**Tracked bomb disposal robot**

**Who needs it, and why**
- Police bomb squads must look at, lift and carry off suspect objects in trains, aircraft, houses and streets while nobody stands near. They keep a robot for many years and repair it in their own workshops.
- We want one remote-controlled tracked robot with an arm and gripper for all these places.

**Getting there**
- Passes along a 450 mm aisle.
- Climbs and descends stairs of 40°.
- Does 8 km/h on level road. In that state it may be wider, but still passes a 700 mm door.
- Parks in 900 mm of van floor length.
- Weighs no more than 125 kg ready to drive, for the van's ramp and four people.

**Handling**
- Holds 5 kg at full reach.
- Reaches 2.1 m above the floor while it stands with its tracks flat.
- Grips objects up to 100 mm across, with at least 150 N.

**Duty and environment**
- Five hours of mixed work on one charge, from a 26 V pack, which suits the squads' chargers.
- Pack changed without tools.
- IP65: rain, dust and hosing down.
- A stop button on the robot that can be reached in every pose.

**Service**
- A squad's mechanic can take off one section of the arm with hand tools, without opening its gears.

**Volume and cost**
- 60 robots a year.
- Build cost no more than €60,000.

**Who makes it**
- Our shop mills, turns, welds and assembles. Regular suppliers cast, forge, extrude, print, sinter, mould plastics and rubber, cut and fold sheet, cut gears, harden and coat.

The designer's answer:

## What the brief loads

I budget 97 kg with pack, wheels and a light object in the gripper. My first sum of the pieces gives about 110 kg, so I size the drives for 110.

- Stairs: 110 × 9.81 × sin 40° = 694 N of pull.
- Flippers: a quarter of the weight at 510 mm is 270 N × 0.51 m = 138 N m.
- Shoulder: 5 kg at 1.756 m is 86 N m. About 12.5 kg of arm, centred 1.0 m out, adds 123. With the excess weight I carry 230 N m.

## An aisle, a staircase and a road

| Question | Chosen | Loses, and why |
|---|---|---|
| Running gear | four flippers, each with its own track | fixed tracks with flippers outside: four 56 mm bands leave 226 mm of the aisle, but two drives, with the cables between them, take 228 inside the hull |
| Road speed | wheels plugged onto the sprockets | tracks alone: 165 rpm at 122 mm radius is 7.6 km/h |
| Reach | upper arm of 580 mm with a 290 mm telescope | fixed 870 mm arm: folded back from the shoulder it ends 583 mm behind the middle, outside a 900 mm parking length |
| Arm gears | strain wave sets | planetary gears: 0.1° of play moves the fingertips 3 mm at 1.82 m |
| Hull | welded plate and sheet | sand casting: a pattern to pay for and to alter, at 60 a year |

The wheels are 320 mm in diameter and make the robot 616 mm wide. Off they come for the aisle, by one central retainer each. The tracks then set the width at 400 mm. Folded up to 94°, the flippers leave the robot about 775 mm long.

## Two drives on one axle

Track and flipper turn about the same line. The flipper hangs on a 50 mm tube, and the track's 25 mm shaft runs inside it. A worm suits the flipper: it gives 30:1 in one stage beside the tube and leaves the middle free. I don't trust it to hold, so its motor has a brake.

The worm wheel is squeezed between two 15° cones by 9.7 kN. In grease they slip at about 290 N m, so a fall doesn't break the teeth. The angle sensor reads the tube, behind the clutch, and still knows the pose after a slip.

The track motor is a flat 300 W actuator, 70 × 84 mm, which reaches 2 mm into a recess in the hull's side. Its 16:1 gear and the 26:66 tooth pair give 40.6:1.

A die spring tensions each track with 19.3 N/mm × 29 mm = 560 N. After 1.5 mm of recoil the slider lands on a set screw, so a hard pull can't lift the chain off its teeth.

## What each axis needs and gets

| Axis | Needs | Drive gives | Limits beyond it |
|---|---|---|---|
| Track | 174 N each | 34 N m / 0.122 m = 279 N | 70 N m peak |
| Flipper | 138 N m | 17 × 30 × 0.43 = 219, rated 200 | clutch 290 |
| Turret | 79 N m at full reach on a 20° slope; on stairs the arm stays folded | 100 | reducer 140, clutch 150 |
| Shoulder | 230 N m | 260 | reducer 281, clutch 350 |
| Telescope | about 460 N: an estimated 2.3 kN on the pads at a friction of 0.2 | 900 N | ball screw 8.8 kN |
| Elbow | about 80 N m | 120 | reducer 140, clutch 150 |
| Forearm roll, wrist | 15 N m | 27 | reducer 51, clutch 52 |
| Gripper roll | 5 N m, load 100 mm off axis | 3 × 52/17 = 9 | 15 peak |
| Jaws | 150 N | 15 N m / 0.075 m = 200 N | 267 N peak |

The five strain wave joints share one design in three sizes. Each has a crossed roller bearing, a dry slip clutch, a belt from a motor beside the axis, and a hollow middle. The turret takes the shoulder's 90 mm bearing, since the whole arm tilts it.

## A telescope that stays straight

Two eight-sided tubes, 52 and 68 mm across, can't turn in each other. Acetal pads bear at their far ends, 124 mm apart at full stroke. A 12 × 4 ball screw drives the outer tube. The arm's foot sees an estimated 110 MPa in its root fillet, so it is 7075.

## Fingers that stay parallel

One worm turns two wheels, each on the outer bar of a parallelogram. The jaws open 120 mm. Rubber pads hold flat things, and a vee across each finger holds pipes.

## Materials and processes at 60 a year

The cost limit rules out costly tools for low counts. Only the cleats, at 216 × 60 = 12,960 a year, get a mould.

| Pieces | Material | Process | What it asks of the shape |
|---|---|---|---|
| Hull sides, end walls; belly | 6061; 5052 | laser, brake, weld | bores and screw holes cut after welding |
| Most housings, corner cases, covers | 6061 | milling | rounded pocket corners, open sides |
| Arm foot, shoulder block, flipper arms and frames, fingers | 7075 | milling | as above |
| Sprockets, idler discs, joint hubs | 7075 | turning, milling | a hub's seats cut in one chucking |
| Most shafts, gears, worms | 42CrMo4 | turning, hobbing, hardening | room for the hob to run out |
| Arm tubes | 6063 | extruded profile, sawn | 0.4 mm milled off each flat at the joined ends |
| Track rails, telescope pads | acetal | milling | pads faced to suit each lot of tubes |
| Cleats | natural rubber | moulded onto the links | tapered sides |
| Cover gaskets | EPDM | cut from sheet | flat rims |

Aluminium in nearly all large pieces serves the mass limit. Motors, reducers, bearings, worm wheels, track chains, tyres, cameras, radio and battery cells are bought.

## Wires through turning joints

Power, bus and video pass through the hollow joints in tubes of 13 and 7 mm bore, as loose fine-stranded wires. A coiled cable round the ball screw follows the telescope, and a 12-way slip ring lets the gripper turn without end. No wire hangs outside to catch on a seat.

The four track motors draw 52 A at rated load, behind a 60 A fuse. The controller must share out what is left; that program is still to be written.

## Building and mending it

1. Weld the hull, then bore and drill it. Fit nose and tail.
2. Build the four corner drives on the bench, lower them in and slide them outward. Add shafts, gears and boards.
3. Close the hull with the deck, which carries the turret's drive.
4. Fit flippers and pin their tracks.
5. Build the arm from the turret outward, and thread the wires before each cover goes on.
6. Battery and wheels can come last.

An arm section is unscrewed from its joint's hub once its wires are drawn and a magnet ring is unclipped. The reducer stays closed. The pack drops into keyholes, slides 18 mm onto its socket and is held by a spring plunger. Nose and tail each carry a stop button, the two in series, and the tail also the main switch. They look straight out, where no track covers them.

## Check against the brief

| Target | Verdict |
|---|---|
| 450 mm aisle | met: 400 mm |
| 700 mm door on wheels | met: 616 mm |
| 900 mm parked | met: about 775 mm |
| 125 kg | met: 97 kg budgeted, about 110 kg by the sum of pieces; to be weighed |
| 40° stairs | pull met, 1,115 N against 694; grip and balance to be tested |
| 8 km/h | met by calculation: on wheels, 165 rpm at 160 mm radius is 10 km/h |
| 5 kg at full reach | met ahead and behind: the shoulder gives 260 N m against 230, and even ahead arm and load tip with 17.5 × 0.80 = 14 kg m against 84 × 0.70 = 59; missed to the side |
| 2.1 m high | met: 227 + 285 + 1,820 mm = 2.33 m |
| 100 mm, 150 N grip | met by calculation: 120 mm, 200 N; missed for holding on while the robot shakes, as the jaws have no brake |
| Five hours at 26 V | to be tested: 1,040 Wh allows 208 W on average |
| Pack without tools | met: pull the plunger's knob, slide the pack back 18 mm and lift it out |
| IP65 | to be tested; gaskets, lip seals and O-rings are in place |
| Stop button | met: an arm that hangs close behind the tail covers the button there, so the nose has a second in series, and the arm can't block both ends at once |
| Arm section off | met in layout; to be tried with a mechanic |
| 60 a year | served by processes with little tooling |
| €60,000 | not costed: quotes and shop hours have to be added up before release; served by stock plate and bar, one joint design and a single moulded piece |
| Many years of use | not shown: the wear of chains, worms and reducers has to be worked out for the squads' yearly hours |

Weak spots, all still open:
- To the side, arm and load come to 17.5 kg about 1.07 m outside the track: 18.7 kg m against 84 × 0.2 = 16.8 for the rest of the robot. On its tracks, the controller must therefore keep arm and load below 10 kg m to the side, a limit not yet programmed. For full reach the robot must stand on its wheels, with the flippers only just touching the floor, since any lower they lift the wheels off it: 17.5 × 1.01 = 17.7 kg m against 84 × 0.256 = 21.5. The wheels don't fit an aisle, so I ask the buyer whether a shorter reach to the side will do there.
- Two flippers alone can't lift the whole robot: that takes 275 N m each, and their peak is 260. If the stair tests call for it, their motors and clutches must grow.
- The pieces overrun my mass budget by about 13%.
- The flat track motor still has to be found in a supplier's range; an ordinary stack about 120 mm long would not fit. Nothing is released until one is found, or the corner drive is laid out anew.
- The jaws have no brake. Worm and gear drag must hold the grip. Shaking can loosen a worm and drop a live object, so the jaw motor must get a spring brake like the others. The motor already reaches into the slip ring's hollow, so a brake as long as the telescope's takes 19 mm more of roll shaft and wrist, and a thirteenth way in the slip ring. That longer wrist has to be worked out.

I haven't drawn the brake into the model that follows, and the stance on wheels is untried. The first holds up its release; the second holds up only full reach to the side.

design.py (build123d, millimetres) builds the pieces and their assembly, and ends with product, the parts list, where each made piece names the folder of its shop programs. Part 1 of 6:

FILE: design.py
"""Bomb disposal robot: four tracked flippers with plug-on wheels, and a seven-axis arm with a telescope.

Pieces are drawn with x forward, y to the left and z up, from the axis of the joint that carries them.
"""
import math
from collections import defaultdict, namedtuple
from contextlib import contextmanager
from dataclasses import dataclass, replace
from functools import cache, partial

from build123d import *


# ---- Axes and links ----
HALF_BASE = 210  # middle of the hull to a flipper pivot
TRACK_Y, TRACK_W = 172, 56
FLIPPER_L = 510  # pivot to tip idler
ROAD_R, ROAD_ANGLE = 187, -31.5  # pivot to road wheel
TURRET_X = 232
SHOULDER_X, SHOULDER_Z = 55, 285  # from the turret axis and the axles
ARM_Y = -84  # the upper arm runs on the right
UPPER_ARM_L, STROKE = 580, 290
FOREARM_L = 640
HAND_L = 310
JAW_OPENING = 120
FLIPPER_RANGE = (-85, 94)  # they work up to 80, and fold on to stow the robot 775 long

# ---- Pose ----
FLIPPER_POSE, TURRET_POSE, SHOULDER_POSE, TELESCOPE_POSE, ELBOW_POSE, WRIST_POSE, JAW_POSE = -15.5, 2, 99, 182, -118, 21, 60

# ---- Fits ----
LEAD_IN = 0.4  # chamfer on bores, spigots and shaft ends
PILOT_PLAY = 0.06  # off the spigot
PRESS = 0.08  # between made pieces
DOWEL_GRIP = 0.02  # of an undersize reamer
JOURNAL_GRIP = 0.012  # of a ground m5 journal in its bearing
LIP_GRIP, SEAL_GRIP = 0.5, 0.2  # of a shaft seal on its shaft and in its bore
BOND = 0.04  # gap for retaining compound
SEAT_RELIEF = 0.3  # a tube seats on its end face, and its step stands so far clear
EDGE_BREAK = 0.3  # of square cut edges that a hand meets
FLANGE_DOWEL = (4, 12)  # flanges that carry a joint close metal to metal, on two dowels and on a land of 3.5 or more for their sealant
GASKET_T = 0.5  # gaskets are drawn as cut, and their screws squeeze them by a fifth

# ---- Materials and finishes ----
AL, AL_HARD, AL_SHEET, AL_PROFILE = "aluminium 6061-T6", "aluminium 7075-T6", "aluminium 5052-H32", "aluminium 6063-T6"
STEEL, STAINLESS, ACETAL = "alloy steel 42CrMo4", "stainless steel 304", "acetal (POM)"
ARM_GREY, CHAMPAGNE, OLIVE, SLATE, GRAPHITE, BLACK = "#b4b0aa paint", "#c4b6aa paint", "#6e6553 paint", "#6b6c6c paint", "#38383a paint", "#17181a paint"
BRIGHT, RUBBER, PLASTIC = "bright steel", "black rubber", "black plastic"

# ---- ISO metric screws: pitch, clearance hole, head diameter and height, key. All screws and lock nuts are set with sealing thread locker. ----
PITCH = {3: 0.5, 4: 0.7, 5: 0.8, 6: 1, 8: 1.25, 10: 1.5, 12: 1.75}
CLEARANCE = {3: 3.4, 4: 4.5, 5: 5.5, 6: 6.6, 8: 9}
CAP, BUTTON, SUNK = "ISO4762", "ISO7380", "ISO10642"
HEADS = {CAP: {3: (5.5, 3, 2.5), 4: (7, 4, 3), 5: (8.5, 5, 4), 6: (10, 6, 5), 8: (13, 8, 6)},
         BUTTON: {3: (5.7, 1.65, 2), 4: (7.6, 2.2, 2.5), 5: (9.5, 2.75, 3), 6: (10.5, 3.3, 4)},
         SUNK: {3: (6.72, 1.86, 2), 4: (8.96, 2.48, 2.5), 5: (11.2, 3.1, 3), 6: (13.44, 3.72, 4)}}
SCREW_NAMES = {CAP: "Cap screw", BUTTON: "Button screw", SUNK: "Countersunk screw"}

# ======================================================================================================
# The parts list, and the features that pieces are built from
# ======================================================================================================
PIECES, BUILDERS, new_threads = {}, {}, []
HERE = Location()
WAYS = {sign + axis: Vector(*(float(sign + "1") * (axis == k) for k in "xyz")) for sign in "+-" for axis in "xyz"}


def made(name, builder, material, finish, **more):
    BUILDERS[name] = builder
    PIECES[name] = {"folder": name.lower().replace(" ", "_"), "material": material, "finish": finish, **more}


def bought(name, builder, sold_as, material=None, finish=None, grams=None, **more):
    BUILDERS[name] = builder
    PIECES[name] = {k: v for k, v in dict(bought=sold_as, material=material, finish=finish, grams=grams, **more).items() if v}
    return name


@cache
def piece(name):
    """Builds a piece, and lists its threads."""
    new_threads.clear()
    part = BUILDERS[name]()
    if new_threads:
        PIECES[name]["threads"] = list(new_threads)
    return part


def thread(d, start, end, pitch=None, male=False):
    ends = [[round(v, 3) for v in point] for point in (start, end)]
    new_threads.append({"male": male, "d": d, "pitch": pitch or PITCH[d], "from": ends[0], "to": ends[1]})


def polar(radius, angle, centre=(0, 0)):
    return centre[0] + radius * math.cos(math.radians(angle)), centre[1] + radius * math.sin(math.radians(angle))


def bolt_circle(d, count, start=0, centre=(0, 0)):
    return tuple(polar(d / 2, start + 360 * k / count, centre) for k in range(count))


def grid(us, vs):
    return tuple((u, v) for u in us for v in vs)


def spot(way, level, point=(0, 0)):
    """A place whose z points that way. Points are (y, z) across x, (x, z) across y and (x, y) across z."""
    u, v = point
    origin = {"x": (level, u, v), "y": (u, level, v), "z": (u, v, level)}[way[1]]
    return Plane(origin, x_dir=(0, 1, 0) if way[1] == "x" else (1, 0, 0), z_dir=WAYS[way]).location


def poly(*corners, r=0):
    """A sketch through corners (u, v) or (u, v, radius); r rounds those that name no radius."""
    if sum(a[0] * b[1] - b[0] * a[1] for a, b in zip(corners, corners[1:] + corners[:1])) < 0:
        corners = corners[::-1]
    rounds = defaultdict(list)
    for corner in corners:
        rounds[corner[2] if len(corner) > 2 else r].append(corner[:2])
    with BuildSketch() as sketch:
        Polygon(*[corner[:2] for corner in corners], align=None)
        for radius, points in rounds.items():
            if radius:
                fillet([v for v in sketch.vertices() if any(math.dist((v.X, v.Y), p) < 1e-4 for p in points)], radius)
    return sketch.sketch


def rect(u0, u1, v0, v1, r=0):
    return poly((u0, v0), (u1, v0), (u1, v1), (u0, v1), r=r)


def discs(d, *centres):
    with BuildSketch() as sketch:
        with Locations(*(centres or [(0, 0)])):
            Circle(d / 2)
    return sketch.sketch


def slot(a, b, width):
    with BuildSketch() as sketch:
        SlotCenterPoint(((a[0] + b[0]) / 2, (a[1] + b[1]) / 2), b, width)
    return sketch.sketch


def eased(sketch, r, *near):
    """A sketch with the corners rounded that lie nearest to some points."""
    with BuildSketch() as rounded:
        add(sketch)
        fillet([rounded.vertices().sort_by_distance(point)[0] for point in near], r)
    return rounded.sketch


def millable(sketch, r):
    """What a cutter of that radius can clear of a sketch."""
    return Sketch([Face(sketch.face().outer_wire().offset_2d(-r).offset_2d(r))])


def octagon_corners(across, corner, centre=(0, 0)):
    a, b = across / 2, across / 2 - corner
    return [(centre[0] + u, centre[1] + v) for u, v in ((a, -b), (a, b), (b, a), (-b, a), (-a, b), (-a, -b), (-b, -a), (b, -a))]


def octagon(across, corner, centre=(0, 0), r=0):
    return poly(*octagon_corners(across, corner, centre), r=r)


def leaving_angles(wheels):
    """Where a band that runs anticlockwise round wheels (centre, radius) leaves each for the next."""
    return [math.degrees(math.atan2(q[1] - p[1], q[0] - p[0]) - math.acos((r - s) / math.dist(p, q))) for (p, r), (q, s) in zip(wheels, wheels[1:] + wheels[:1])]


def wrap(wheels, offset=0):
    """The area inside such a band."""
    angles = leaving_angles(wheels)
    with BuildSketch() as sketch:
        with BuildLine():
            for k, (centre, radius) in enumerate(wheels):
                next_centre, next_radius = wheels[(k + 1) % len(wheels)]
                middle = angles[k] - (angles[k] - angles[k - 1]) % 360 / 2
                ThreePointArc(*[polar(radius + offset, a, centre) for a in (angles[k - 1], middle, angles[k])])
                Line(polar(radius + offset, angles[k], centre), polar(next_radius + offset, angles[k], next_centre))
        make_face()
    return sketch.sketch


def involute(module, teeth, backlash):
    """A 20 degree gear outline with a tooth on +x."""
    pitch_r = module * teeth / 2
    base_r, root_r, tip_r = pitch_r * math.cos(math.radians(20)), pitch_r - 1.25 * module, pitch_r + module
    roll = lambda r: math.tan(math.acos(base_r / r)) - math.acos(base_r / r)
    half = lambda r: math.degrees((math.pi * module / 2 - backlash) / (2 * pitch_r) + roll(pitch_r) - roll(max(r, base_r)))
    low_r = max(base_r, root_r + 0.25 * module)
    foot = half(low_r) + math.degrees(0.05 * module / root_r)  # the hob's corner
    radii = (low_r, (low_r + tip_r) / 2, tip_r)
    with BuildSketch() as sketch:
        with BuildLine():
            for k in range(teeth):
                a = 360 * k / teeth
                for side in (-1, 1):
                    ThreePointArc(*[polar(r, a + side * half(r)) for r in radii])
                    Line(polar(root_r, a + side * foot), polar(low_r, a + side * half(low_r)))
                ThreePointArc(*[polar(tip_r, a + side * half(tip_r)) for side in (-1, 0, 1)])
                Line(polar(root_r, a + foot), polar(root_r, a + 360 / teeth - foot))
        make_face()
    return sketch.sketch


def pad(sketch, start, end, axis="z", mode=Mode.ADD, at=HERE):
    """Extrudes a sketch along an axis, from one level to another."""
    plane = {"x": Plane.YZ.offset(start), "y": Plane.XZ.offset(-start), "z": Plane.XY.offset(start)}[axis]
    add([Solid.extrude(plane * face, WAYS["+" + axis] * (end - start)).moved(at) for face in sketch.faces()], mode=mode)


def pocket(sketch, start, end, axis="z", at=HERE):
    pad(sketch, start, end, axis, Mode.SUBTRACT, at)


def broken(profile, size):
    """A profile of (diameter, z) as (radius, z), its square outside corners chamfered. A third number is a corner's own chamfer."""
    points = [Vector(p[0] / 2, p[1]) for p in profile]
    sense = math.copysign(1, sum(a.cross(b).Z for a, b in zip(points, points[1:] + points[:1])))
    result = []
    for k, here in enumerate(points):
        back, ahead = here - points[k - 1], points[(k + 1) % len(points)] - here
        edge = profile[k][2] if len(profile[k]) > 2 else size
        if edge and here.X > 0 and sense * back.normalized().cross(ahead.normalized()).Z > 0.99 and min(back.length, ahead.length) > 2.2 * size:
            result += [here - back.normalized() * edge, here + ahead.normalized() * edge]
        else:
            result.append(here)
    return [(p.X, p.Y) for p in result]


def solid_of_revolution(profile, edge=0):
    with BuildPart() as body:
        revolve(Plane.XZ * poly(*broken(profile, edge)), Axis.Z)
    return body.part


def turn(*profile, at=HERE, edge=LEAD_IN, mode=Mode.ADD):
    """Revolves a closed profile of (diameter, z), at one place or several."""
    body = solid_of_revolution(profile, edge)
    add([place * body for place in (at if isinstance(at, list) else [at])], mode=mode)


def steps(z, *lands):
    """A stepped outline from z on; each land is (diameter, the z at which it ends)."""
    outline = []
    for d, end in lands:
        outline += [(d, z), (d, end)]
        z = end
    return outline


def ring(outer, inner, start, end, **more):
    turn((inner, start), (outer, start), (outer, end), (inner, end), **more)


def bore(at, *lands, lead=LEAD_IN):
    """A stepped hole with a lead-in, down from a face; each land is (diameter, depth)."""
    (d, _), *wall = steps(0, *[(d, -depth) for d, depth in lands])
    mouth = [(d + 2 * lead, 0), (d, -lead)] if lead else [(d, 0)]
    turn((0, 0), *mouth, *wall, (0, wall[-1][1]), at=at, edge=0, mode=Mode.SUBTRACT)


def tapped(places, d, depth, through=False):
    """Threaded holes; a blind one is drilled two pitches deeper."""
    bore(places, (d, depth), *([] if through else [(round(d - PITCH[d], 1), depth + 2 * PITCH[d])]), lead=0)
    for place in places:
        thread(d, place.position, (place * Pos(0, 0, -depth)).position)


def rim(builder, way):
    """The outer edges of the face that lies furthest that way."""
    return builder.faces().filter_by(GeomType.PLANE).sort_by(Axis((0, 0, 0), WAYS[way]))[-1].outer_wire().edges()


@dataclass(frozen=True)
class Screws:
    """A pattern of screws: their heads bear at a level and look one way, and their thread begins under the grip."""
    kind: str
    d: int
    length: int
    way: str
    level: float
    points: tuple
    grip: float
    finish: str = "stainless steel"  # A2-70; blackened ones are 12.9

    @property
    def name(self):
        size = f"M{self.d}x{self.length}"
        return bought(f"{SCREW_NAMES[self.kind]} {size}", partial(make_screw, self.kind, self.d, self.length), f"{self.kind} {size}", finish=self.finish)

    def places(self, at=HERE, down=0):
        return [frame * spot(self.way, self.level, p) * Pos(0, 0, -down) for frame in (at if isinstance(at, list) else [at]) for p in self.points]

    def clear(self, at=HERE, sunk=0, beyond=0):
        head, hole = HEADS[self.kind][self.d][0], CLEARANCE[self.d]
        top = head + 2 * sunk if self.kind == SUNK else math.ceil(head + 0.5) if sunk else hole
        seat = [(hole, (hole - head) / 2)] if self.kind == SUNK else [(top, 0), (hole, 0)]
        profile = dict.fromkeys([(0, sunk), (top, sunk), *seat, (hole, -self.grip - beyond), (0, -self.grip - beyond)])
        turn(*profile, at=self.places(at), edge=0, mode=Mode.SUBTRACT)

    def tap(self, at=HERE, through=None):
        tapped(self.places(at, self.grip), self.d, through or self.length - self.grip + math.ceil(3 * PITCH[self.d] + 0.1) / 2, bool(through))


def blanking(way, level, points):
    """Screws that close the threads for accessories."""
    return Screws(BUTTON, 3, 6, way, level, points, 0)


def left_and_right(screws):
    return screws, replace(screws, way="-y", level=-screws.level)


# ======================================================================================================
# Standard parts
# ======================================================================================================
def make_screw(kind, d, length):
    head, high, key = HEADS[kind][d]
    crown = {CAP: [(d, 0), (head, 0), (head, 0.9 * high), (head - 0.2 * high, high), (0, high)],
             BUTTON: [(d, 0), (head, 0), (head, 0.2 * high), (0.8 * head, 0.7 * high), (0.5 * head, high), (0, high)],
             SUNK: [(d, -high), (head, 0), (0, 0)]}[kind]
    with BuildPart() as screw:
        turn((0, -length), (d, -length), *crown, edge=0)
        pocket(poly(*bolt_circle(key / math.cos(math.pi / 6), 6)), crown[-1][1] - 0.6 * high, crown[-1][1])
    return screw.part


def make_ring(outer, inner, high):
    with BuildPart() as part:
        ring(outer, inner, 0, high, edge=0)
    return part.part


def make_dowel(d, length):
    with BuildPart() as pin:
        ring(d, 0, 0, length)
    return pin.part


def make_lock_nut(d, pitch, outer, high):
    with BuildPart() as nut:
        ring(outer, d, 0, high, edge=0)
        for angle in range(0, 360, 90):
            pocket(rect(outer / 2 - 2, outer, -2, 2), 0, high, at=Rot(0, 0, angle))
        thread(d, (0, 0, 0), (0, 0, high), pitch)
    return nut.part


def make_disc_spring(outer, inner, thick, high):
    with BuildPart() as spring:
        turn((outer, 0), (outer, thick), (inner + 2, high), (inner, high), (inner, high - thick), (outer - 2, 0), edge=0)
    return spring.part


def make_lip_seal(shaft, outer, wide):
    lip, coat = shaft - LIP_GRIP, outer + SEAL_GRIP
    with BuildPart() as seal:
        turn((coat, 0), (coat, wide), (shaft + 1, wide), (lip, 0.4 * wide), (lip, 0.2 * wide), (shaft + 1.5, 0.2 * wide), ((shaft + outer) / 2, 0.7 * wide), (outer - 2, 0), edge=0)
    return seal.part


def make_o_ring(inner, cord):
    with BuildPart() as seal:
        Torus((inner + cord) / 2, cord / 2)
    return seal.part


def make_key(form, wide, high, length):
    """Lies along z, on its seat at x = 0. Form A has round ends, form B square ones."""
    with BuildPart() as key:
        pad(slot((0, (wide - length) / 2), (0, (length - wide) / 2), wide) if form == "A" else rect(-wide / 2, wide / 2, -length / 2, length / 2), 0, high, "x")
    return key.part


def make_circlip(groove, outer, thick):
    with BuildPart() as clip:
        pad(discs(outer) - discs(groove) - rect(0, outer, -1.5, 1.5), 0, thick)
    return clip.part


Bearing = namedtuple("Bearing", "name bore outer wide")


def bearing(name, sold_as, d, outer, wide, grams=None):
    land = (outer - d) * (0.45 if "crossed" in sold_as else 0.32)
    steel = ("bearing steel", BRIGHT) if grams else (None, None)
    bought(f"{name} inner ring", partial(make_ring, d + land, d, wide), sold_as, *steel, grams and round(0.33 * grams))
    bought(f"{name} outer ring", partial(make_ring, outer, d + land + 0.1, wide), sold_as, *steel, grams and round(0.67 * grams))
    return Bearing(name, d, outer, wide)


LockNut = namedtuple("LockNut", "name pitch outer high grams")
LOCK_NUTS = {8: LockNut("R8", 1, 16, 8, 9), 15: LockNut("KM2", 1, 25, 5, 10), 20: LockNut("KM4", 1, 32, 6, 19), 25: LockNut("KM5", 1.5, 38, 7, 28),
             30: LockNut("KM6", 1.5, 45, 7, 40), 45: LockNut("KM9", 1.5, 65, 10, 120), 50: LockNut("KM10", 1.5, 70, 11, 140)}
DiscSpring = namedtuple("DiscSpring", "outer inner thick high free newtons grams")  # high and newtons as fitted


def lock_nut(d):
    name, pitch, outer, high, grams = LOCK_NUTS[d]
    return bought(f"Lock nut M{d}", partial(make_lock_nut, d, pitch, outer, high), f"slotted round nut {name}, M{d}x{pitch}, {outer} x {high}", "steel", "zinc steel", grams)


def panel_nut(d):
    return bought(f"Panel nut M{d}", partial(make_lock_nut, d, 1, d + 6, 3), f"slotted panel nut M{d}x1", "steel", "zinc steel", d // 5)


def disc_spring(spring):
    outer, inner, thick, high, free, newtons, grams = spring
    return bought(f"Disc spring {outer:.0f}", partial(make_disc_spring, outer, inner, thick, high), f"disc spring {outer} x {inner} x {thick}, {free} free, {newtons} N as fitted",
                  "spring steel", "blackened steel", grams)


def lip_seal(shaft, outer, wide):
    sold_as = f"rotary shaft seal {shaft} x {outer} x {wide}, nbr" + ", turned to order" * (wide < 4)
    return bought(f"Lip seal {shaft}", partial(make_lip_seal, shaft, outer, wide), sold_as, "rubber NBR", RUBBER, round(shaft * wide / 25))


def o_ring(name, inner, cord):
    return bought(name, partial(make_o_ring, inner, cord), f"O-ring {inner:.0f} x {cord}, NBR", "rubber NBR", RUBBER, round(0.003 * (inner + cord) * cord ** 2, 2))


def dowel(d, length):
    return bought(f"Dowel {d}x{length}", partial(make_dowel, d, length), f"ISO2338 {d}x{length}")


B686, B6001, B6802, B6804, B6805, B6900 = (bearing(f"Bearing {n}", f"BEARING {n}", *size) for n, size in {
    686: (6, 13, 5), 6001: (12, 28, 8), 6802: (15, 24, 5), 6804: (20, 32, 7), 6805: (25, 37, 7), 6900: (10, 22, 6)}.items())
B6808 = bearing("Bearing 6808", "thin section bearing 40 x 52 x 7, radial, 3.4 kN", 40, 52, 7, 32)
B6809 = bearing("Bearing 6809", "thin section ball bearing 6809, 45 x 58 x 7", 45, 58, 7, 40)
B6910 = bearing("Bearing 6910", "sealed ball bearing 6910, 50 x 72 x 12", 50, 72, 12, 130)
B7203 = bearing("Bearing 7203", "angular contact ball bearing 7203, 17 x 40 x 12", 17, 40, 12, 65)
B708 = bearing("Bearing 708", "angular contact ball bearing 708, 8 x 22 x 7, matched back to back", 8, 22, 7, 12)

# ---- Gear motors, all brushless, with a flat rotor, a short brake and an absolute encoder: the flange sits on z = 0, the case hangs below it ----
MOTOR_FLANGE, SHAFT_FLAT, PULLEY_LIFT, PULLEY_W, BELT_W, BELT_PITCH = 3, 0.5, 6, 11, 9, 3
CROSS_PIN, CROSS_PIN_Z = (3, 14), 6.3
MOTOR_PLAY, MOTOR_TRAVEL = 0.5, 1.2  # a belt's motor has play in its seat, and slides so far each way to tension the belt


@dataclass(frozen=True)
class Motor:
    name: str
    d: float
    length: float
    shaft: float
    ear_angles: tuple = (90, -90)
    ear_screw: int = 3
    reach: float = PULLEY_LIFT + PULLEY_W  # end of the shaft
    belt_angle: float = None  # its ears are slotted this way
    nose: tuple = ()  # lands (diameter, end) before the flange
    tail: tuple = ()  # and behind the gearhead

    @property
    def ears(self):
        return tuple(polar(self.d / 2 + self.ear_screw + 1, a) for a in self.ear_angles)

    @property
    def screws(self):
        return Screws(CAP, self.ear_screw, 2 * self.ear_screw + 2, "+z", MOTOR_FLANGE, self.ears, MOTOR_FLANGE)

    def slotted(self, d, centre=(0, 0)):
        return slot(polar(-MOTOR_TRAVEL, self.belt_angle, centre), polar(MOTOR_TRAVEL, self.belt_angle, centre), d)

    def cut_seat(self, place, depth=None):
        pocket(self.slotted(self.d + MOTOR_PLAY), -(depth or self.length + 1), 0, at=place)


def flatted(d):
    return discs(d) - rect(d / 2 - SHAFT_FLAT, d, -d, d)


def make_motor_case(motor):
    lands = [*(motor.tail or [(motor.d - 1, -0.4 * motor.length)]), (motor.d, MOTOR_FLANGE), *motor.nose]
    with BuildPart() as case:
        turn((0, -motor.length), *steps(-motor.length, *lands), (0, lands[-1][1]), edge=0)
        for ear in motor.ears:
            pad(slot((0, 0), ear, 2 * motor.ear_screw + 1), 0, MOTOR_FLANGE)
            if motor.belt_angle is not None:
                pad(motor.slotted(2 * motor.ear_screw + 1, ear), 0, MOTOR_FLANGE)
                pocket(motor.slotted(CLEARANCE[motor.ear_screw], ear), 0, MOTOR_FLANGE)
        if motor.belt_angle is None:
            motor.screws.clear()
        pocket(discs(motor.shaft + 0.1), -12, lands[-1][1])
    return case.part


def make_motor_shaft(motor):
    with BuildPart() as shaft:
        ring(motor.shaft, 0, -12, MOTOR_FLANGE + 1, edge=0)
        pad(flatted(motor.shaft - BOND), MOTOR_FLANGE + 1, motor.reach)
    return shaft.part


def make_tanged_shaft(motor):
    d = motor.shaft
    with BuildPart() as shaft:
        ring(d, 0, -12, motor.reach, edge=0)
        pocket(rect(-d, d, d / 4, d) + rect(-d, d, -d, -d / 4), motor.reach - 5 - d / 3, motor.reach)
    return shaft.part


def cut_cross_hole():
    pocket(discs(CROSS_PIN[0] - DOWEL_GRIP, (0, CROSS_PIN_Z)), -CROSS_PIN[1], CROSS_PIN[1], "x")


def make_cross_drilled_shaft(motor):
    with BuildPart() as shaft:
        ring(motor.shaft - 0.02, 0, -12, motor.reach)
        cut_cross_hole()
    return shaft.part


def gear_motor(name, sold_as, grams, *sizes, shaft_builder=make_motor_shaft, **more):
    motor = Motor(name, *sizes, **more)
    shaft_grams = round(0.0055 * motor.shaft ** 2 * (12 + motor.reach))
    bought(f"{name} case", partial(make_motor_case, motor), sold_as, "steel", "blackened steel", grams - shaft_grams)
    bought(f"{name} shaft", partial(shaft_builder, motor), sold_as, "steel", BRIGHT, shaft_grams)
    return motor


def pulley_radius(teeth):
    return teeth * BELT_PITCH / (2 * math.pi) - 0.38  # HTD 3M: the cords run 0.38 over the tips


def make_pulley(teeth, hole, flanged):
    tips = 2 * pulley_radius(teeth)
    with BuildPart() as pulley:
        pad(discs(tips), 0, PULLEY_W)
        if flanged:
            for level in (0, PULLEY_W - 0.7):
                pad(discs(tips + 2.5), level, level + 0.7)
        pocket(flatted(hole + BOND), 0, PULLEY_W)
    return pulley.part


def make_belt(large, small, centres):
    wheels = [((0, 0), pulley_radius(large)), ((centres, 0), pulley_radius(small))]
    with BuildPart() as belt:
        pad(wrap(wheels, 1.2) - wrap(wheels), 0, BELT_W)
    return belt.part


def belt_centres(large, small, length):
    """The centre distance at which a belt of that length is taut."""
    free, step = length - (large + small) * BELT_PITCH / 2, (large - small) * BELT_PITCH / math.pi
    return round((free + math.sqrt(free ** 2 - 2 * step ** 2)) / 4, 1)


def make_worm(make_blank, module, pitch_d, turns=3):
    """A right-hand single-start worm along z, with a gap on +x at z = 0."""
    lead, flank = math.pi * module, math.tan(math.radians(20))
    low, high = pitch_d / 2 - 1.25 * module, pitch_d / 2 + 1.2 * module
    half = lambda r: lead / 4 + (r - pitch_d / 2) * flank
    section = (Plane.XZ * poly((low, -half(low)), (high, -half(high)), (high, half(high)), (low, half(low)))).face()
    groove = Solid.sweep(section, Wire([Edge.make_helix(lead, lead, pitch_d / 2)]), is_frenet=True)
    blank = make_blank()
    with BuildPart() as worm:
        add(blank)
        for k in range(-turns, turns):
            add(groove.moved(Pos(0, 0, k * lead)), mode=Mode.SUBTRACT, clean=False)
    return worm.part


def worm_gap(module, teeth, worm_d, outside, z):
    """The outline of the gap that a worm rolls out of its wheel, z beside the wheel's middle."""
    pitch_r, hob_r, flank = module * teeth / 2, worm_d / 2 + 1.25 * module, math.tan(math.radians(20))
    apart = pitch_r + worm_d / 2
    root = apart - math.sqrt(hob_r ** 2 - z ** 2)

    def touched(r, side, angle):
        across = apart - r * math.cos(angle)
        half = module * (math.pi / 4 + WORM_BACKLASH / 2) - (math.hypot(across, z) - worm_d / 2) * flank
        return angle - (r * math.sin(angle) - module / 2 * math.atan2(z, across) - side * half) / pitch_r

    def on_flank(r, side):
        widest = max(side * touched(r, side, math.acos(root / r) * k / 40) for k in range(-40, 41))
        return Vector(*polar(r, math.degrees(side * widest)), z)

    shares = [0.01, 0.08, 0.2, 0.4, 0.7, 1]
    left, right = ([on_flank(root + share * (outside / 2 + 0.3 - root), side) for share in shares] for side in (1, -1))
    return Wire([Edge.make_spline(left), Edge.make_line(left[-1], right[-1]), Edge.make_spline(right[::-1]), Edge.make_line(right[0], left[0])])


def make_worm_wheel(module, teeth, wide, worm_d, outside):
    """A throated wheel, whose teeth wrap round the worm and meet it along lines; a tooth lies on +x at z = 0."""
    gap = Solid.make_loft([worm_gap(module, teeth, worm_d, outside, k * (wide + 0.4) / 4) for k in range(-2, 3)])
    with BuildPart() as wheel:
        ring(outside, 0, -wide / 2, wide / 2, edge=0)
        if outside > module * (teeth + 2):
            Torus((module * teeth + worm_d) / 2, worm_d / 2 - module, mode=Mode.SUBTRACT)
        add([Rot(0, 0, 360 * (k + 0.5) / teeth) * gap for k in range(teeth)], mode=Mode.SUBTRACT)
    return wheel.part


def worm_wheel(name, builder, module, teeth, worm_d, grams):
    # The hobbing machine cuts no throat, so the wheels come from a gear maker's range
    sold_as = f"throated worm wheel, module {module}, {teeth} teeth, {(module * teeth + worm_d) / 2:g} centres, aluminium bronze CuAl10Ni, bored to order"
    bought(name, builder, sold_as, "bronze", "bronze", grams)


WORM_BACKLASH = 0.1  # of the module


# ======================================================================================================
# Corner drive: z runs outward along the axle from the hull's middle, x along the worm
# ======================================================================================================
CORNER_TILT = 10  # the flipper motor rises toward the middle, over the raised belly
# Worm set to DIN 3976, 63 centres. By DIN 3996 the flanks bear 470 MPa of 660 at the rated 200 N m, and the roots 50 MPa of 128 when the clutch slips.
WORM_MODULE, WORM_D, WHEEL_TEETH, WHEEL_D, WHEEL_W, WORM_Z = 3.15, 31.5, 30, 103, 24, 70
WORM_Y = -(WORM_D + WORM_MODULE * WHEEL_TEETH) / 2
SENSOR_AT, SENSOR_FACE, SENSOR_L = (0, 91), 33.6, 25
WORM_HALF, WORM_SEAT, TANG_SLOT = 21, 29, 8.5  # the ends of the worm's thread and its shoulders, from its middle
# A cap with four M5 of its own takes the worm's thrust, 6.1 kN when the clutch slips. Its shim is picked to leave the two bearings 0.02 to 0.05 of end play.
WORM_SHIM, WORM_CAP_X, WORM_CAP_HALVES = 0.5, 43, (25.5, 29)
ANVIL_WAY, SEALING_CAP_W = 30, 6  # an anvil backs the far bearing's inner ring through this bore while the worm is pressed in, and a cap then seals it
GEAR_MODULE, GEAR_TEETH, PINION_TEETH, GEAR_Z, GEAR_W, GEAR_BACKLASH = 2, 66, 26, 18, 12, 0.16
TRACK_MOTOR_ANGLE, TRACK_MOTOR_Z = 7, 42
TRACK_MOTOR_AT = polar(GEAR_MODULE * (GEAR_TEETH + PINION_TEETH) / 2, TRACK_MOTOR_ANGLE)
CASE_HALF, CASE_LOW, CASE_Z, CASE_FLOOR, CASE_TOP, HULL_INSIDE = 49, -87, 32, 42, 100, 114
CASE_D, CASE_BORE, CORNER_LID_T, CORNER_PILOT, PIVOT_SEAL = 113, 106, 4, 70, (62, 5)
INNER_SEAT, ARM_Z, ARM_T, TUBE_END = 35, 123, 18, 149
SHAFT_D, SPROCKET_Z, SPROCKET_HUB, SHAFT_END = 25, 156, 186, 198
PIVOT_D, PIVOT_FLATS = 50, 45.2
FLAT_ROOM, FLAT_BAND = 0.05, 0.02  # a side, between the flats of tube and flipper arm, and how closely each flat is held
# The worm wheel is gripped between two cones. In grease (friction 0.12) they slip at 290 N m.
CONE_D, CONE_ANGLE, CONE_BACK, CONE_TIP = 62, 15, WORM_Z - 13.3, WORM_Z - 2
CONE_SPRING = DiscSpring(68, PIVOT_D + 0.4, 3, 3.3, 4.1, 9700, 38)
SEAL_CORD, SEAL_DEPTH, SEAL_GROOVE = 1.5, 1.2, 2.1  # O-rings are squeezed by a fifth
# Gear and sprocket each have two opposite keys, DIN 6885 8 x 7. Counted as one and a half, their flanks bear 78 and 89 MPa at the peak of 70 N m.
KEYS = {"Gear key": (26, 16, "B"), "Sprocket key": (171, 22, "A")}  # middle, length and form
KEY_W, KEY_SEAT, KEYWAY_TOP, KEY_TURNS = 8, 8.5, 15.8, [HERE, Rot(0, 0, 180)]
# The pinion is screwed to the motor's output flange, on a pilot. Two dowels carry its peak of 28 N m, with 80 MPa of shear.
PINION_PILOT, PINION_CIRCLE, PINION_DOWEL = 12, 28, (4, 12)
PINION_DOWELS = bolt_circle(PINION_CIRCLE, 2)
PINION_SCREWS = Screws(CAP, 5, 14, "+z", GEAR_W - 5, tuple(polar(PINION_CIRCLE / 2, a) for a in (60, 120, 240, 300)), GEAR_W - 5)
PINION_PLACE, MOTOR_RECESS = Pos(0, 0, TRACK_MOTOR_Z - GEAR_Z - GEAR_W), 3


def make_output_flange(motor):
    d, length = PINION_DOWEL
    with BuildPart() as flange:
        turn((0, -3), *steps(-3, (motor.shaft, motor.reach), (PINION_PILOT - 0.02, motor.reach + 5)), (0, motor.reach + 5))
        bore([PINION_PLACE * Pos(*p) for p in PINION_DOWELS], (d - DOWEL_GRIP, length / 2))
        PINION_SCREWS.tap(PINION_PLACE)
    return flange.part


# The track motor is a robot actuator, 84 long: gearhead with output flange 38, frameless motor 28, brake 14, encoder 4. It reaches from the pinion into the hull's side.
TRACK_MOTOR = gear_motor("Track motor", "flat brushless planetary gear motor 70 x 84 with output flange, 24 V 300 W, 13 A, 16 to 1, 14 N m up to 170 rpm, 430 rpm field-weakened, spring brake, encoder",
                         1350, 70, 74, 38, (58, 120, -120, -58), 4, PINION_PLACE.position.Z, nose=((50, TRACK_MOTOR_Z - CASE_Z),), shaft_builder=make_output_flange)
FLIPPER_MOTOR = gear_motor("Flipper motor", "brushless planetary gear motor 42 mm, 24 V 200 W, 10 A, 100 to 1, 120 rpm unloaded, 17 N m, spring brake, encoder", 1000, 42, 130, 12, (70, 110, 250, 290), 4, 19,
                           shaft_builder=make_tanged_shaft)
TRACK_MOTOR_PLACE = spot("-z", TRACK_MOTOR_Z, TRACK_MOTOR_AT)
WORM_PLACE = spot("+x", 0, (WORM_Y, WORM_Z))
FLIPPER_MOTOR_PLACE = spot("-x", CASE_HALF + MOTOR_FLANGE, (WORM_Y, WORM_Z))
TRACK_MOTOR_SCREWS = Screws(CAP, 4, 10, "-z", 0, TRACK_MOTOR.ears, MOTOR_FLANGE)
FLIPPER_MOTOR_SCREWS = Screws(CAP, 4, 8, "-z", 0, FLIPPER_MOTOR.ears, MOTOR_FLANGE)
WORM_CAP_SCREWS = Screws(SUNK, 5, 16, "+z", CASE_HALF, bolt_circle(52, 4, 45), CASE_HALF - WORM_CAP_X)
CORNER_LID_SCREWS = Screws(CAP, 5, 14, "+z", CASE_TOP + CORNER_LID_T, grid((-22, 22), (-81.5,)) + grid((-42, 42), (42,)), CORNER_LID_T)
CORNER_SCREWS = Screws(SUNK, 6, 14, "+z", HULL_INSIDE + 6, grid((-38, 38), (-26, 24)) + grid((-20, 20), (-64,)), 6)


def corner_outline(shelf=False):
    """shelf: with the shelf that carries the track motor."""
    outline = poly((-CASE_HALF, CASE_LOW), (CASE_HALF, CASE_LOW, 2), (CASE_HALF, CASE_HALF), (-CASE_HALF, CASE_HALF), r=7) + discs(CASE_D)
    nooks = [*grid((-CASE_HALF,), (-28, 28)), (-28, CASE_HALF)]
    if shelf:
        return eased(outline + rect(0, 119, -33, 52, 7), 10.5, *nooks, (22, 52), (CASE_HALF, -33))
    return eased(outline, 10.5, *nooks, *[(-x, y) for x, y in nooks])


def make_corner_case():
    well = [(12, CASE_LOW + 3), (WORM_SEAT - 1, -68), (WORM_SEAT - 1, -20)]
    with BuildPart() as case:
        pad(corner_outline(shelf=True), CASE_Z, TRACK_MOTOR_Z - MOTOR_FLANGE)
        pad(corner_outline(), TRACK_MOTOR_Z - MOTOR_FLANGE, CASE_TOP)
        bore(Pos(0, 0, CASE_TOP), (CASE_BORE, CASE_TOP - CASE_FLOOR))
        pocket(discs(CASE_BORE - 2) - discs(66), CASE_Z + 4, CASE_FLOOR)
        pocket(poly(*well, *[(-x, y) for x, y in well[::-1]], r=6.5), WORM_Z - 21, CASE_TOP)
        pocket(rect(WORM_CAP_X, CASE_D, CASE_LOW, WORM_Y + WORM_CAP_HALVES[0] + 0.5), CASE_Z, CASE_TOP)
        pocket(rect(-CASE_D, CASE_D, CASE_LOW, -CASE_D / 2 - 0.5), CASE_Z, WORM_Z - 24)
        bore(Pos(0, 0, CASE_FLOOR), (B6809.outer, B6809.wide), (54, CASE_FLOOR - CASE_Z))
        bore(spot("-z", CASE_Z, TRACK_MOTOR_AT), (TRACK_MOTOR.nose[0][0] + PILOT_PLAY, TRACK_MOTOR_Z - CASE_Z))
        bore(WORM_PLACE * Pos(0, 0, WORM_CAP_X), (B7203.outer, WORM_CAP_X + WORM_SEAT + B7203.wide))
        bore(WORM_PLACE * spot("-z", -CASE_HALF), (ANVIL_WAY, CASE_HALF - WORM_SEAT - B7203.wide))
        pocket(discs(8.1, SENSOR_AT), CASE_HALF, CASE_D, "y")  # angle sensor
        CORNER_LID_SCREWS.tap()
        TRACK_MOTOR_SCREWS.tap(TRACK_MOTOR_PLACE, through=7)
        WORM_CAP_SCREWS.tap(WORM_PLACE)
    return case.part


def make_worm_cap():
    (half_y, half_z), spigot_end = WORM_CAP_HALVES, WORM_SEAT + B7203.wide + WORM_SHIM
    with BuildPart() as cap:
        pad(rect(-half_y, half_y, -half_z, half_z, 7), WORM_CAP_X, CASE_HALF)
        pad(discs(B7203.outer - PILOT_PLAY), spigot_end, WORM_CAP_X)
        chamfer(rim(cap, "-z"), LEAD_IN)
        pocket(discs(30), spigot_end, CASE_HALF)
        WORM_CAP_SCREWS.clear()
        FLIPPER_MOTOR_SCREWS.tap(spot("-z", CASE_HALF + MOTOR_FLANGE), through=CASE_HALF - WORM_CAP_X)
    return cap.part


def make_sealing_cap():
    coat, hollow = ANVIL_WAY + SEAL_GRIP, ANVIL_WAY - 3
    with BuildPart() as cap:
        turn((0, 0), (coat, 0), (coat, SEALING_CAP_W), (hollow, SEALING_CAP_W, 0), (hollow, 1.5), (0, 1.5))
    return cap.part


def make_corner_case_mirrored():
    original = make_corner_case()
    for tapping in new_threads:
        tapping["from"][1] *= -1
        tapping["to"][1] *= -1
    with BuildPart() as case:
        mirror(original, Plane.XZ)
    return case.part


def make_corner_lid():
    """Its pilot centres the drive in the hull's side, and holds the lip seal in line with the bearing."""
    face, pilot = CASE_TOP + CORNER_LID_T, CORNER_PILOT - PILOT_PLAY
    bosses = [(centre, 7) for centre in sorted(CORNER_SCREWS.points, key=lambda p: math.atan2(p[0], -p[1]))]
    with BuildPart() as lid:
        pad(corner_outline(), CASE_TOP, face)
        pad(wrap([*bosses, ((0, 0), 41)]), face, HULL_INSIDE)
        turn((0, CASE_TOP - 2), (CASE_BORE - PILOT_PLAY, CASE_TOP - 2), (CASE_BORE - PILOT_PLAY, CASE_TOP, 0), (0, CASE_TOP))
        pocket(discs(pilot + 2 * SEAL_GROOVE + 0.6), HULL_INSIDE - SEAL_DEPTH, HULL_INSIDE)
        turn((0, face), (pilot, face, 0), (pilot, HULL_SIDE), (0, HULL_SIDE))
        bore(spot("-z", CASE_TOP - 2), (B6910.outer, B6910.wide + 2), (PIVOT_SEAL[0], HULL_SIDE - CASE_TOP + 2))
        bore(spot("+z", HULL_SIDE), PIVOT_SEAL)
        pocket(rect(-26, 26, -56, -42, 5.5), face, HULL_INSIDE)
        CORNER_LID_SCREWS.clear()
        bore(CORNER_SCREWS.places(down=CORNER_SCREWS.grip), (9.4, SEAL_DEPTH), lead=0)
        tapped(CORNER_SCREWS.places(down=CORNER_SCREWS.grip + SEAL_DEPTH), CORNER_SCREWS.d, 8.5)
    return lid.part


def cone_at(z, middle=WORM_Z):
    return CONE_D + 2 * (abs(z - middle) - 1) * math.tan(math.radians(CONE_ANGLE)), z


def flats(play=0):
    half = (PIVOT_FLATS + play) / 2
    return rect(-half, half, -half, half)


def make_pivot_tube():
    collar, cone_end = cone_at(WORM_Z + WHEEL_W / 2)
    with BuildPart() as tube:
        turn(*steps(INNER_SEAT, (B6809.bore, CASE_FLOOR), (PIVOT_D, 51.5), (47.6, 54), (PIVOT_D, WORM_Z + 1)), cone_at(WORM_Z + 1),
             *steps(cone_end, (collar, 83), (59, 87), (56, CASE_TOP), (PIVOT_D, ARM_Z + ARM_T - 3), (42.6, ARM_Z + ARM_T - 0.5), (45, TUBE_END)),
             *steps(TUBE_END, (B6805.outer, TUBE_END - 12), (34, ARM_Z - 4), (41, 47), (34, CASE_FLOOR), (B6805.outer, INNER_SEAT)))
        pocket(rect(-30, 30, PIVOT_FLATS / 2, 30) + rect(-30, 30, -30, -PIVOT_FLATS / 2), ARM_Z, TUBE_END)  # drives the flipper arm
        pocket(discs(2 * PIVOT_D) - flats(), CASE_FLOOR, CONE_TIP + 1.5)  # driven by the sliding cone
        thread(PIVOT_D, (0, 0, CASE_FLOOR), (0, 0, 51.5), 1.5, male=True)
        thread(45, (0, 0, TUBE_END), (0, 0, ARM_Z + ARM_T - 0.5), 1.5, male=True)
    return tube.part


def make_clutch_cone():
    outer, shoulder = cone_at(WORM_Z - WHEEL_W / 2)
    with BuildPart() as cone:
        turn((0, CONE_BACK), (outer, CONE_BACK), (outer, shoulder), cone_at(CONE_TIP), (0, CONE_TIP))
        pocket(discs(PIVOT_D + 0.3) & flats(0.1), CONE_BACK, CONE_TIP)
    return cone.part


def make_flipper_worm_wheel():
    teeth, half = make_worm_wheel(WORM_MODULE, WHEEL_TEETH, WHEEL_W, WORM_D, WHEEL_D), WHEEL_W / 2
    with BuildPart() as wheel:
        add(teeth)
        turn((0, -half), *[cone_at(z, 0) for z in (-half, -1, 1, half)], (0, half), edge=0, mode=Mode.SUBTRACT)
    return wheel.part


def make_flipper_worm_blank():
    end = WORM_SEAT + B7203.wide
    with BuildPart() as blank:
        turn((0, -end), *steps(-end, (B7203.bore, -WORM_SEAT), (23, -WORM_HALF), (WORM_D + 2 * WORM_MODULE, WORM_HALF), (23, WORM_SEAT), (B7203.bore, end)), (0, end))
        pocket(rect(-10, 10, -3.05, 3.05), end - TANG_SLOT, end)  # takes the motor's tang
    return blank.part


def make_spacer(outer, inner, length):
    with BuildPart() as spacer:
        ring(outer, inner, 0, length)
    return spacer.part


def make_drive_shaft():
    with BuildPart() as shaft:
        turn((0, 14), (SHAFT_D, 14), (SHAFT_D, GEAR_Z - 1.3, 0), (23.9, GEAR_Z - 1.3), (23.9, GEAR_Z), (SHAFT_D, GEAR_Z, 0), (SHAFT_D, TUBE_END - 5),
             *steps(TUBE_END - 5, (28, SPROCKET_Z), (SHAFT_D, SPROCKET_HUB - 3), (22.6, SPROCKET_HUB - 0.5), (SHAFT_D, SHAFT_END)), (0, SHAFT_END))
        tapped([Pos(0, 0, SHAFT_END)], 12, 20)
        thread(SHAFT_D, (0, 0, SHAFT_END), (0, 0, SPROCKET_HUB - 0.5), LOCK_NUTS[SHAFT_D].pitch, male=True)
        for middle, length, form in KEYS.values():
            ends = [(0, middle + side * (length - KEY_W) / 2) for side in (-1, 1)]
            seat = slot(*ends, KEY_W) if form == "A" else rect(-KEY_W / 2, KEY_W / 2, 0, middle + length / 2 + 1.6, 1.6)
            for turned in KEY_TURNS:
                pocket(seat, KEY_SEAT, SHAFT_D, "x", turned)
    return shaft.part


def cut_keyways(start, end):
    pocket(rect(-KEYWAY_TOP, KEYWAY_TOP, -KEY_W / 2, KEY_W / 2), start, end)


def make_drive_gear():
    with BuildPart() as gear:
        pad(involute(GEAR_MODULE, GEAR_TEETH, GEAR_BACKLASH), 0, GEAR_W)
        turn((0, GEAR_W), *steps(GEAR_W, (40, KEYS["Gear key"][1]), (28.6, INNER_SEAT - GEAR_Z)), (0, INNER_SEAT - GEAR_Z), edge=0)
        bore(Pos(0, 0, INNER_SEAT - GEAR_Z), (SHAFT_D, INNER_SEAT - GEAR_Z))
        pocket(discs(116) - discs(40), 4, GEAR_W)
        pocket(discs(30, *bolt_circle(80, 6, 30)), 0, GEAR_W)
        cut_keyways(0, INNER_SEAT - GEAR_Z)
    return gear.part


def make_drive_pinion():
    with BuildPart() as pinion:
        pad(involute(GEAR_MODULE, PINION_TEETH, GEAR_BACKLASH), 0, GEAR_W)
        bore(spot("-z", 0), (PINION_PILOT, GEAR_W))
        bore([spot("-z", 0, p) for p in PINION_DOWELS], (PINION_DOWEL[0] + DOWEL_GRIP, GEAR_W))
        PINION_SCREWS.clear(sunk=GEAR_W - PINION_SCREWS.level)
    return pinion.part


made("Corner case", make_corner_case, AL, "aluminium")
made("Corner case mirrored", make_corner_case_mirrored, AL, "aluminium")
made("Corner lid", make_corner_lid, AL, "aluminium")
made("Pivot tube", make_pivot_tube, STEEL, "nickel")
made("Clutch cone", make_clutch_cone, STEEL, BRIGHT)
made("Flipper worm", partial(make_worm, make_flipper_worm_blank, WORM_MODULE, WORM_D), STEEL, BRIGHT)
made("Worm cap", make_worm_cap, AL_HARD, "aluminium")
made("Drive shaft", make_drive_shaft, STEEL, "nickel")
made("Drive gear", make_drive_gear, STEEL, BRIGHT)
made("Drive pinion", make_drive_pinion, STEEL, BRIGHT)
worm_wheel("Flipper worm wheel", make_flipper_worm_wheel, WORM_MODULE, WHEEL_TEETH, WORM_D, 740)
bought("Flipper magnet ring", partial(make_ring, 66, 56 + BOND, 8), "magnet ring 66 x 56 x 8 for an absolute angle sensor", "steel", "blackened steel", 45)
bought("Flipper angle sensor", partial(make_ring, 8, 0, SENSOR_L), "absolute magnetic angle sensor, 8 mm barrel, 3.3 V, with lead", "stainless steel", BRIGHT, 6)
bought("Circlip 25", partial(make_circlip, 23.9, 30, 1.2), "external circlip DIN 471 25 x 1.2", "spring steel", "blackened steel", 2, flexible=True)
bought("Sealing cap", make_sealing_cap, f"end cover seal {ANVIL_WAY} x {SEALING_CAP_W}, NBR on a steel cup", "rubber NBR", RUBBER, 5)
bought("Worm shim", partial(make_ring, B7203.outer - 0.1, 32, WORM_SHIM), "shim ring 32 x 40, picked from 0.3 to 0.7", "spring steel", BRIGHT, 1.8)
for key_name, (_, key_length, key_form) in KEYS.items():
    bought(key_name, partial(make_key, key_form, KEY_W, 7, key_length), f"parallel key DIN6885 {key_form} 8 x 7 x {key_length}, steel C45", "steel C45", BRIGHT, round(0.4 * key_length))

# ======================================================================================================
# Hull
# ======================================================================================================
HULL_END, HULL_SIDE, HULL_TOP, PLATE_T, BELLY_T, BELLY_BEND = 290, 120, 72, 6, 3, 6
KEEL = ((HULL_END - PLATE_T, -56), (252, -99), (170, -99), (66, -66))  # underside of the belly, from the end wall to the middle
DECK_Z, DECK_TOP = HULL_TOP + 1, HULL_TOP + 5
ON_DECK, NOSE_BACK = DECK_TOP + GASKET_T, HULL_END + GASKET_T
PEDESTAL_R, PEDESTAL_BACK, PEDESTAL_TOP, PEDESTAL_ROOF = 97, 106, 120, 111
BOX_FRONT, BOX_BACK, BOX_HALF, BOX_TOP, BOX_LID_T = 105, 68.5, 112, 198, 6 + GASKET_T
BATTERY_FRONT, BATTERY_BACK, BATTERY_HALF, BATTERY_Z, BATTERY_TOP = 48, -310, 110, 85, 161
BATTERY_PLUG_AT = (0, 130)
PLUG_PLACE, SOCKET_PLACE = spot("+x", BATTERY_FRONT, BATTERY_PLUG_AT), spot("-x", BOX_BACK - BOX_LID_T, BATTERY_PLUG_AT)
NOSE_ROOT, NOSE_TIP, NOSE_TOP, NOSE_LOW, LAMP_Z, CAMERA_LEAD_X = 300, 352, 54, -44, 16, 336
NOSE_FLOORS = (311, 323, 334)
LAMP_PLACE = spot("+x", NOSE_TIP, (0, LAMP_Z))
# Nose and tail each have a stop button, and the tail the main switch. They look straight out, where no track covers them in any pose
TIP_WIDER, SWITCH_Y, SWITCH_Z, SWITCH_HOLE = 19, 40, 26, 16.2
STOP_BUTTON_PLACE, MAIN_SWITCH_PLACE = (spot("+x", NOSE_TIP, (side * SWITCH_Y, SWITCH_Z)) for side in (1, -1))
TRAY_Z, TRAY_T, TONGUE_HALF, STANDOFF_H, BOARD_T, CONTROLLER_HALF, TIE_MOUNT_H = 6, 2, 11, 6, 1.6, 45, 3.5
HULL_BOARD_Z = TRAY_Z + TRAY_T + STANDOFF_H
MAIN_BOARD, CORNER_BOARD, SHOULDER_BOARD, ARM_BOARD = (160, 72), (76, 66), (90, 58), (56, 38)
MAIN_BOARD_SCREWS = Screws(BUTTON, 3, 6, "+z", BOARD_T, grid((-76, 0, 76), (-32, 32)), BOARD_T)
CORNER_BOARD_SCREWS = Screws(BUTTON, 3, 6, "+z", BOARD_T, grid((-34, 34), (-29, 29)), BOARD_T)
SHOULDER_BOARD_SCREWS = Screws(BUTTON, 3, 6, "+z", BOARD_T, grid((-41, 41), (-25, 25)), BOARD_T)
ARM_BOARD_SCREWS = Screws(BUTTON, 3, 6, "+z", BOARD_T, ((-24, 0), (24, 0)), BOARD_T)
BOTH_ENDS = [HERE, Rot(0, 0, 180)]
MAIN_BOARD_PLACE, PACK_LEADS_AT = Pos(0, 0, HULL_BOARD_Z), (71, 0.5)
CORNER_BOARD_PLACES = [Pos(47 * end, 70.5 * side, HULL_BOARD_Z) * Rot(0, 0, 90 - 90 * end) for end in (1, -1) for side in (1, -1)]
TURRET_BOARD_PLACE = spot("-z", PEDESTAL_ROOF - 4, (144, 68))
DECK_SCREWS = Screws(SUNK, 3, 12, "+z", DECK_TOP, grid(range(-270, 271, 45), (-117, 117)) + grid((-287, 287), (-92, 92)) + ((-287, 0),), 5)
HATCH = (-104, 50, -88, 88)
HATCH_SCREWS = Screws(SUNK, 3, 8, "+z", DECK_TOP + 4, grid((-98, -27, 44), (-82, 82)) + grid((-98, 44), (0,)), 4)

PEDESTAL_SCREWS = Screws(SUNK, 5, 16, "-z", DECK_Z, grid((115, 168), (-101, 101)) + tuple(polar(88, a, (TURRET_X, 0)) for a in (-90, -45, 0, 45, 90)), ON_DECK - DECK_Z)
BOX_SCREWS = Screws(SUNK, 5, 12, "-z", DECK_Z, grid((86,), (-84, -40, 40, 84)), ON_DECK - DECK_Z)
BOX_LID_SCREWS = Screws(SUNK, 4, 12, "-x", BOX_BACK - BOX_LID_T, grid((-107, 107), (90, 186)) + grid((-40, 40), (193,)), BOX_LID_T)
BRACKET_T = 6
BRACKET_SCREWS = Screws(BUTTON, 4, 20, "-x", BOX_BACK - BOX_LID_T - BRACKET_T, grid((-107, 107), (146, 168)), BOX_LID_T + BRACKET_T)
NOSE_SCREWS = Screws(CAP, 4, 14, "-x", HULL_END - PLATE_T, grid((-103, 103), (-10, 22)), PLATE_T + GASKET_T)
CAMERA_SCREWS = Screws(CAP, 3, 8, "+z", NOSE_TOP + 3, grid((340,), (-28, 28)), 3)
TRAY_SCREWS = Screws(BUTTON, 4, 10, "+z", TRAY_Z + TRAY_T, grid((-60, 60), (-108.5, 108.5)), TRAY_T)
CONTROLLER_SCREWS = Screws(BUTTON, 3, 6, "+z", TRAY_Z + TRAY_T, grid((-20, 20), (-14, 14)), TRAY_T)
RAIL_SCREWS = Screws(SUNK, 4, 12, "+z", BATTERY_Z, grid((-270, -160, -60, 30), (0,)), BATTERY_Z - DECK_TOP)
RAIL_Y, RAIL_Z, RAIL_STRIP = 101, DECK_TOP + 2, (-284, 44, -12, 12)
# The pack is set down with its four studs in the rails' keyholes and pushed forward. They centre it before its plug meets the socket, and a plunger locks it
BATTERY_STUDS, BATTERY_SLIDE, STUD_NECK, STUD_HEAD, LATCH_AT, LATCH_PIN = grid((-232, 8), (-RAIL_Y, RAIL_Y)), 18, (6, 3), (11, 2.5), (-30, -124), 5
HANDLE_Z, HANDLE_HALF = 132, 60
HANDLE_SCREWS = Screws(BUTTON, 5, 12, "+x", BATTERY_BACK + 3, grid((-HANDLE_HALF, HANDLE_HALF), (HANDLE_Z,)), 3)
BATTERY_BASE_SCREWS = Screws(SUNK, 3, 10, "-z", BATTERY_Z, grid((-290, -184, -78, 28), (-106.5, 106.5)), 4 + GASKET_T)
BATTERY_WALL, HOOK_AT, HOOK_T = 4, (-122, 103), 3  # a second pack's catches take hold of the hooks
BATTERY_BLANKS = left_and_right(blanking("+y", BATTERY_HALF, grid((-45, -5), (100, 112))))
HOOK_SCREWS = left_and_right(Screws(BUTTON, 3, 6, "+y", BATTERY_HALF + HOOK_T, bolt_circle(12, 2, 0, HOOK_AT), HOOK_T))
BOX_BLANKS = left_and_right(blanking("+y", BOX_HALF, grid((BOX_BACK + 3,), (96, 111, 126))))
BOX_FRONT_BLANKS = blanking("+x", BOX_FRONT, grid((-94, 94), (132, 153, 174)))
BUFFERS, BUFFER_L = grid((-86, 86), (100,)), BOX_BACK - BOX_LID_T - BATTERY_FRONT - 1  # they end 1 mm short of the box's lid when the plug bottoms
DRAIN_AT, DRAIN_D = (-40, -45), 10


def corner_frame(end, side):
    """Origin and axes of a corner drive; two of the four are left-handed."""
    c, s = polar(1, CORNER_TILT)
    return Vector(end * HALF_BASE, 0, 0), Vector(-end * c, 0, s), Vector(end * s, 0, c), Vector(0, side, 0)


def mapped(frame, place, keep="z"):
    """A place in such a frame. Where the frame is left-handed, x and the axis to keep hold, and the third turns round."""
    origin, x, y, z = frame
    along = lambda v: x * v.X + y * v.Y + z * v.Z
    plane = Plane(place)
    normal = along(plane.z_dir) if keep == "z" else along(plane.x_dir).cross(along(plane.y_dir))
    return Plane(origin + along(plane.origin), x_dir=along(plane.x_dir), z_dir=normal).location


def make_hull_side():
    half = [(HULL_END, HULL_TOP, 0), (HULL_END, -58, 0), *[(x, z - 2, 12) for x, z in KEEL[1:]]]
    with BuildPart() as side:
        pad(poly(*half, *[(-x, z, r) for x, z, r in half[::-1]]), HULL_INSIDE, HULL_SIDE, "y")
        for end in (1, -1):
            heads = [mapped(corner_frame(end, 1), place).position for place in CORNER_SCREWS.places()]
            Screws(SUNK, CORNER_SCREWS.d, CORNER_SCREWS.length, "+y", HULL_SIDE, tuple((p.X, p.Z) for p in heads), PLATE_T).clear()
            bore(spot("-y", HULL_INSIDE, (end * HALF_BASE, 0)), (CORNER_PILOT, PLATE_T))
            motor = mapped(corner_frame(end, 1), TRACK_MOTOR_PLACE).position
            pocket(discs(TRACK_MOTOR.d + 1, (motor.X, motor.Z)), HULL_INSIDE, HULL_INSIDE + MOTOR_RECESS, "y")
        pocket(rect(-145, DRAIN_AT[0] - 10, -52, -10, 9) + rect(DRAIN_AT[0] + 10, 145, -52, -10, 9) + rect(-145, 145, 14, 58, 9), HULL_INSIDE, HULL_INSIDE + 2.5, "y")
        tapped([spot("+y", HULL_SIDE, DRAIN_AT)], DRAIN_D, PLATE_T, through=True)
        tapped([p for p in DECK_SCREWS.places(down=5) if p.position.Y > HULL_INSIDE], 3, 8)
    return side.part


def make_drain_plug():
    with BuildPart() as plug:
        turn((0, -8), *steps(-8, (DRAIN_D, 0), (18, 2), (14, 7)), (0, 7))
        pocket(poly(*bolt_circle(5.8, 6)), 2, 7)
        thread(DRAIN_D, (0, 0, -8), (0, 0, 0), male=True)
    return plug.part
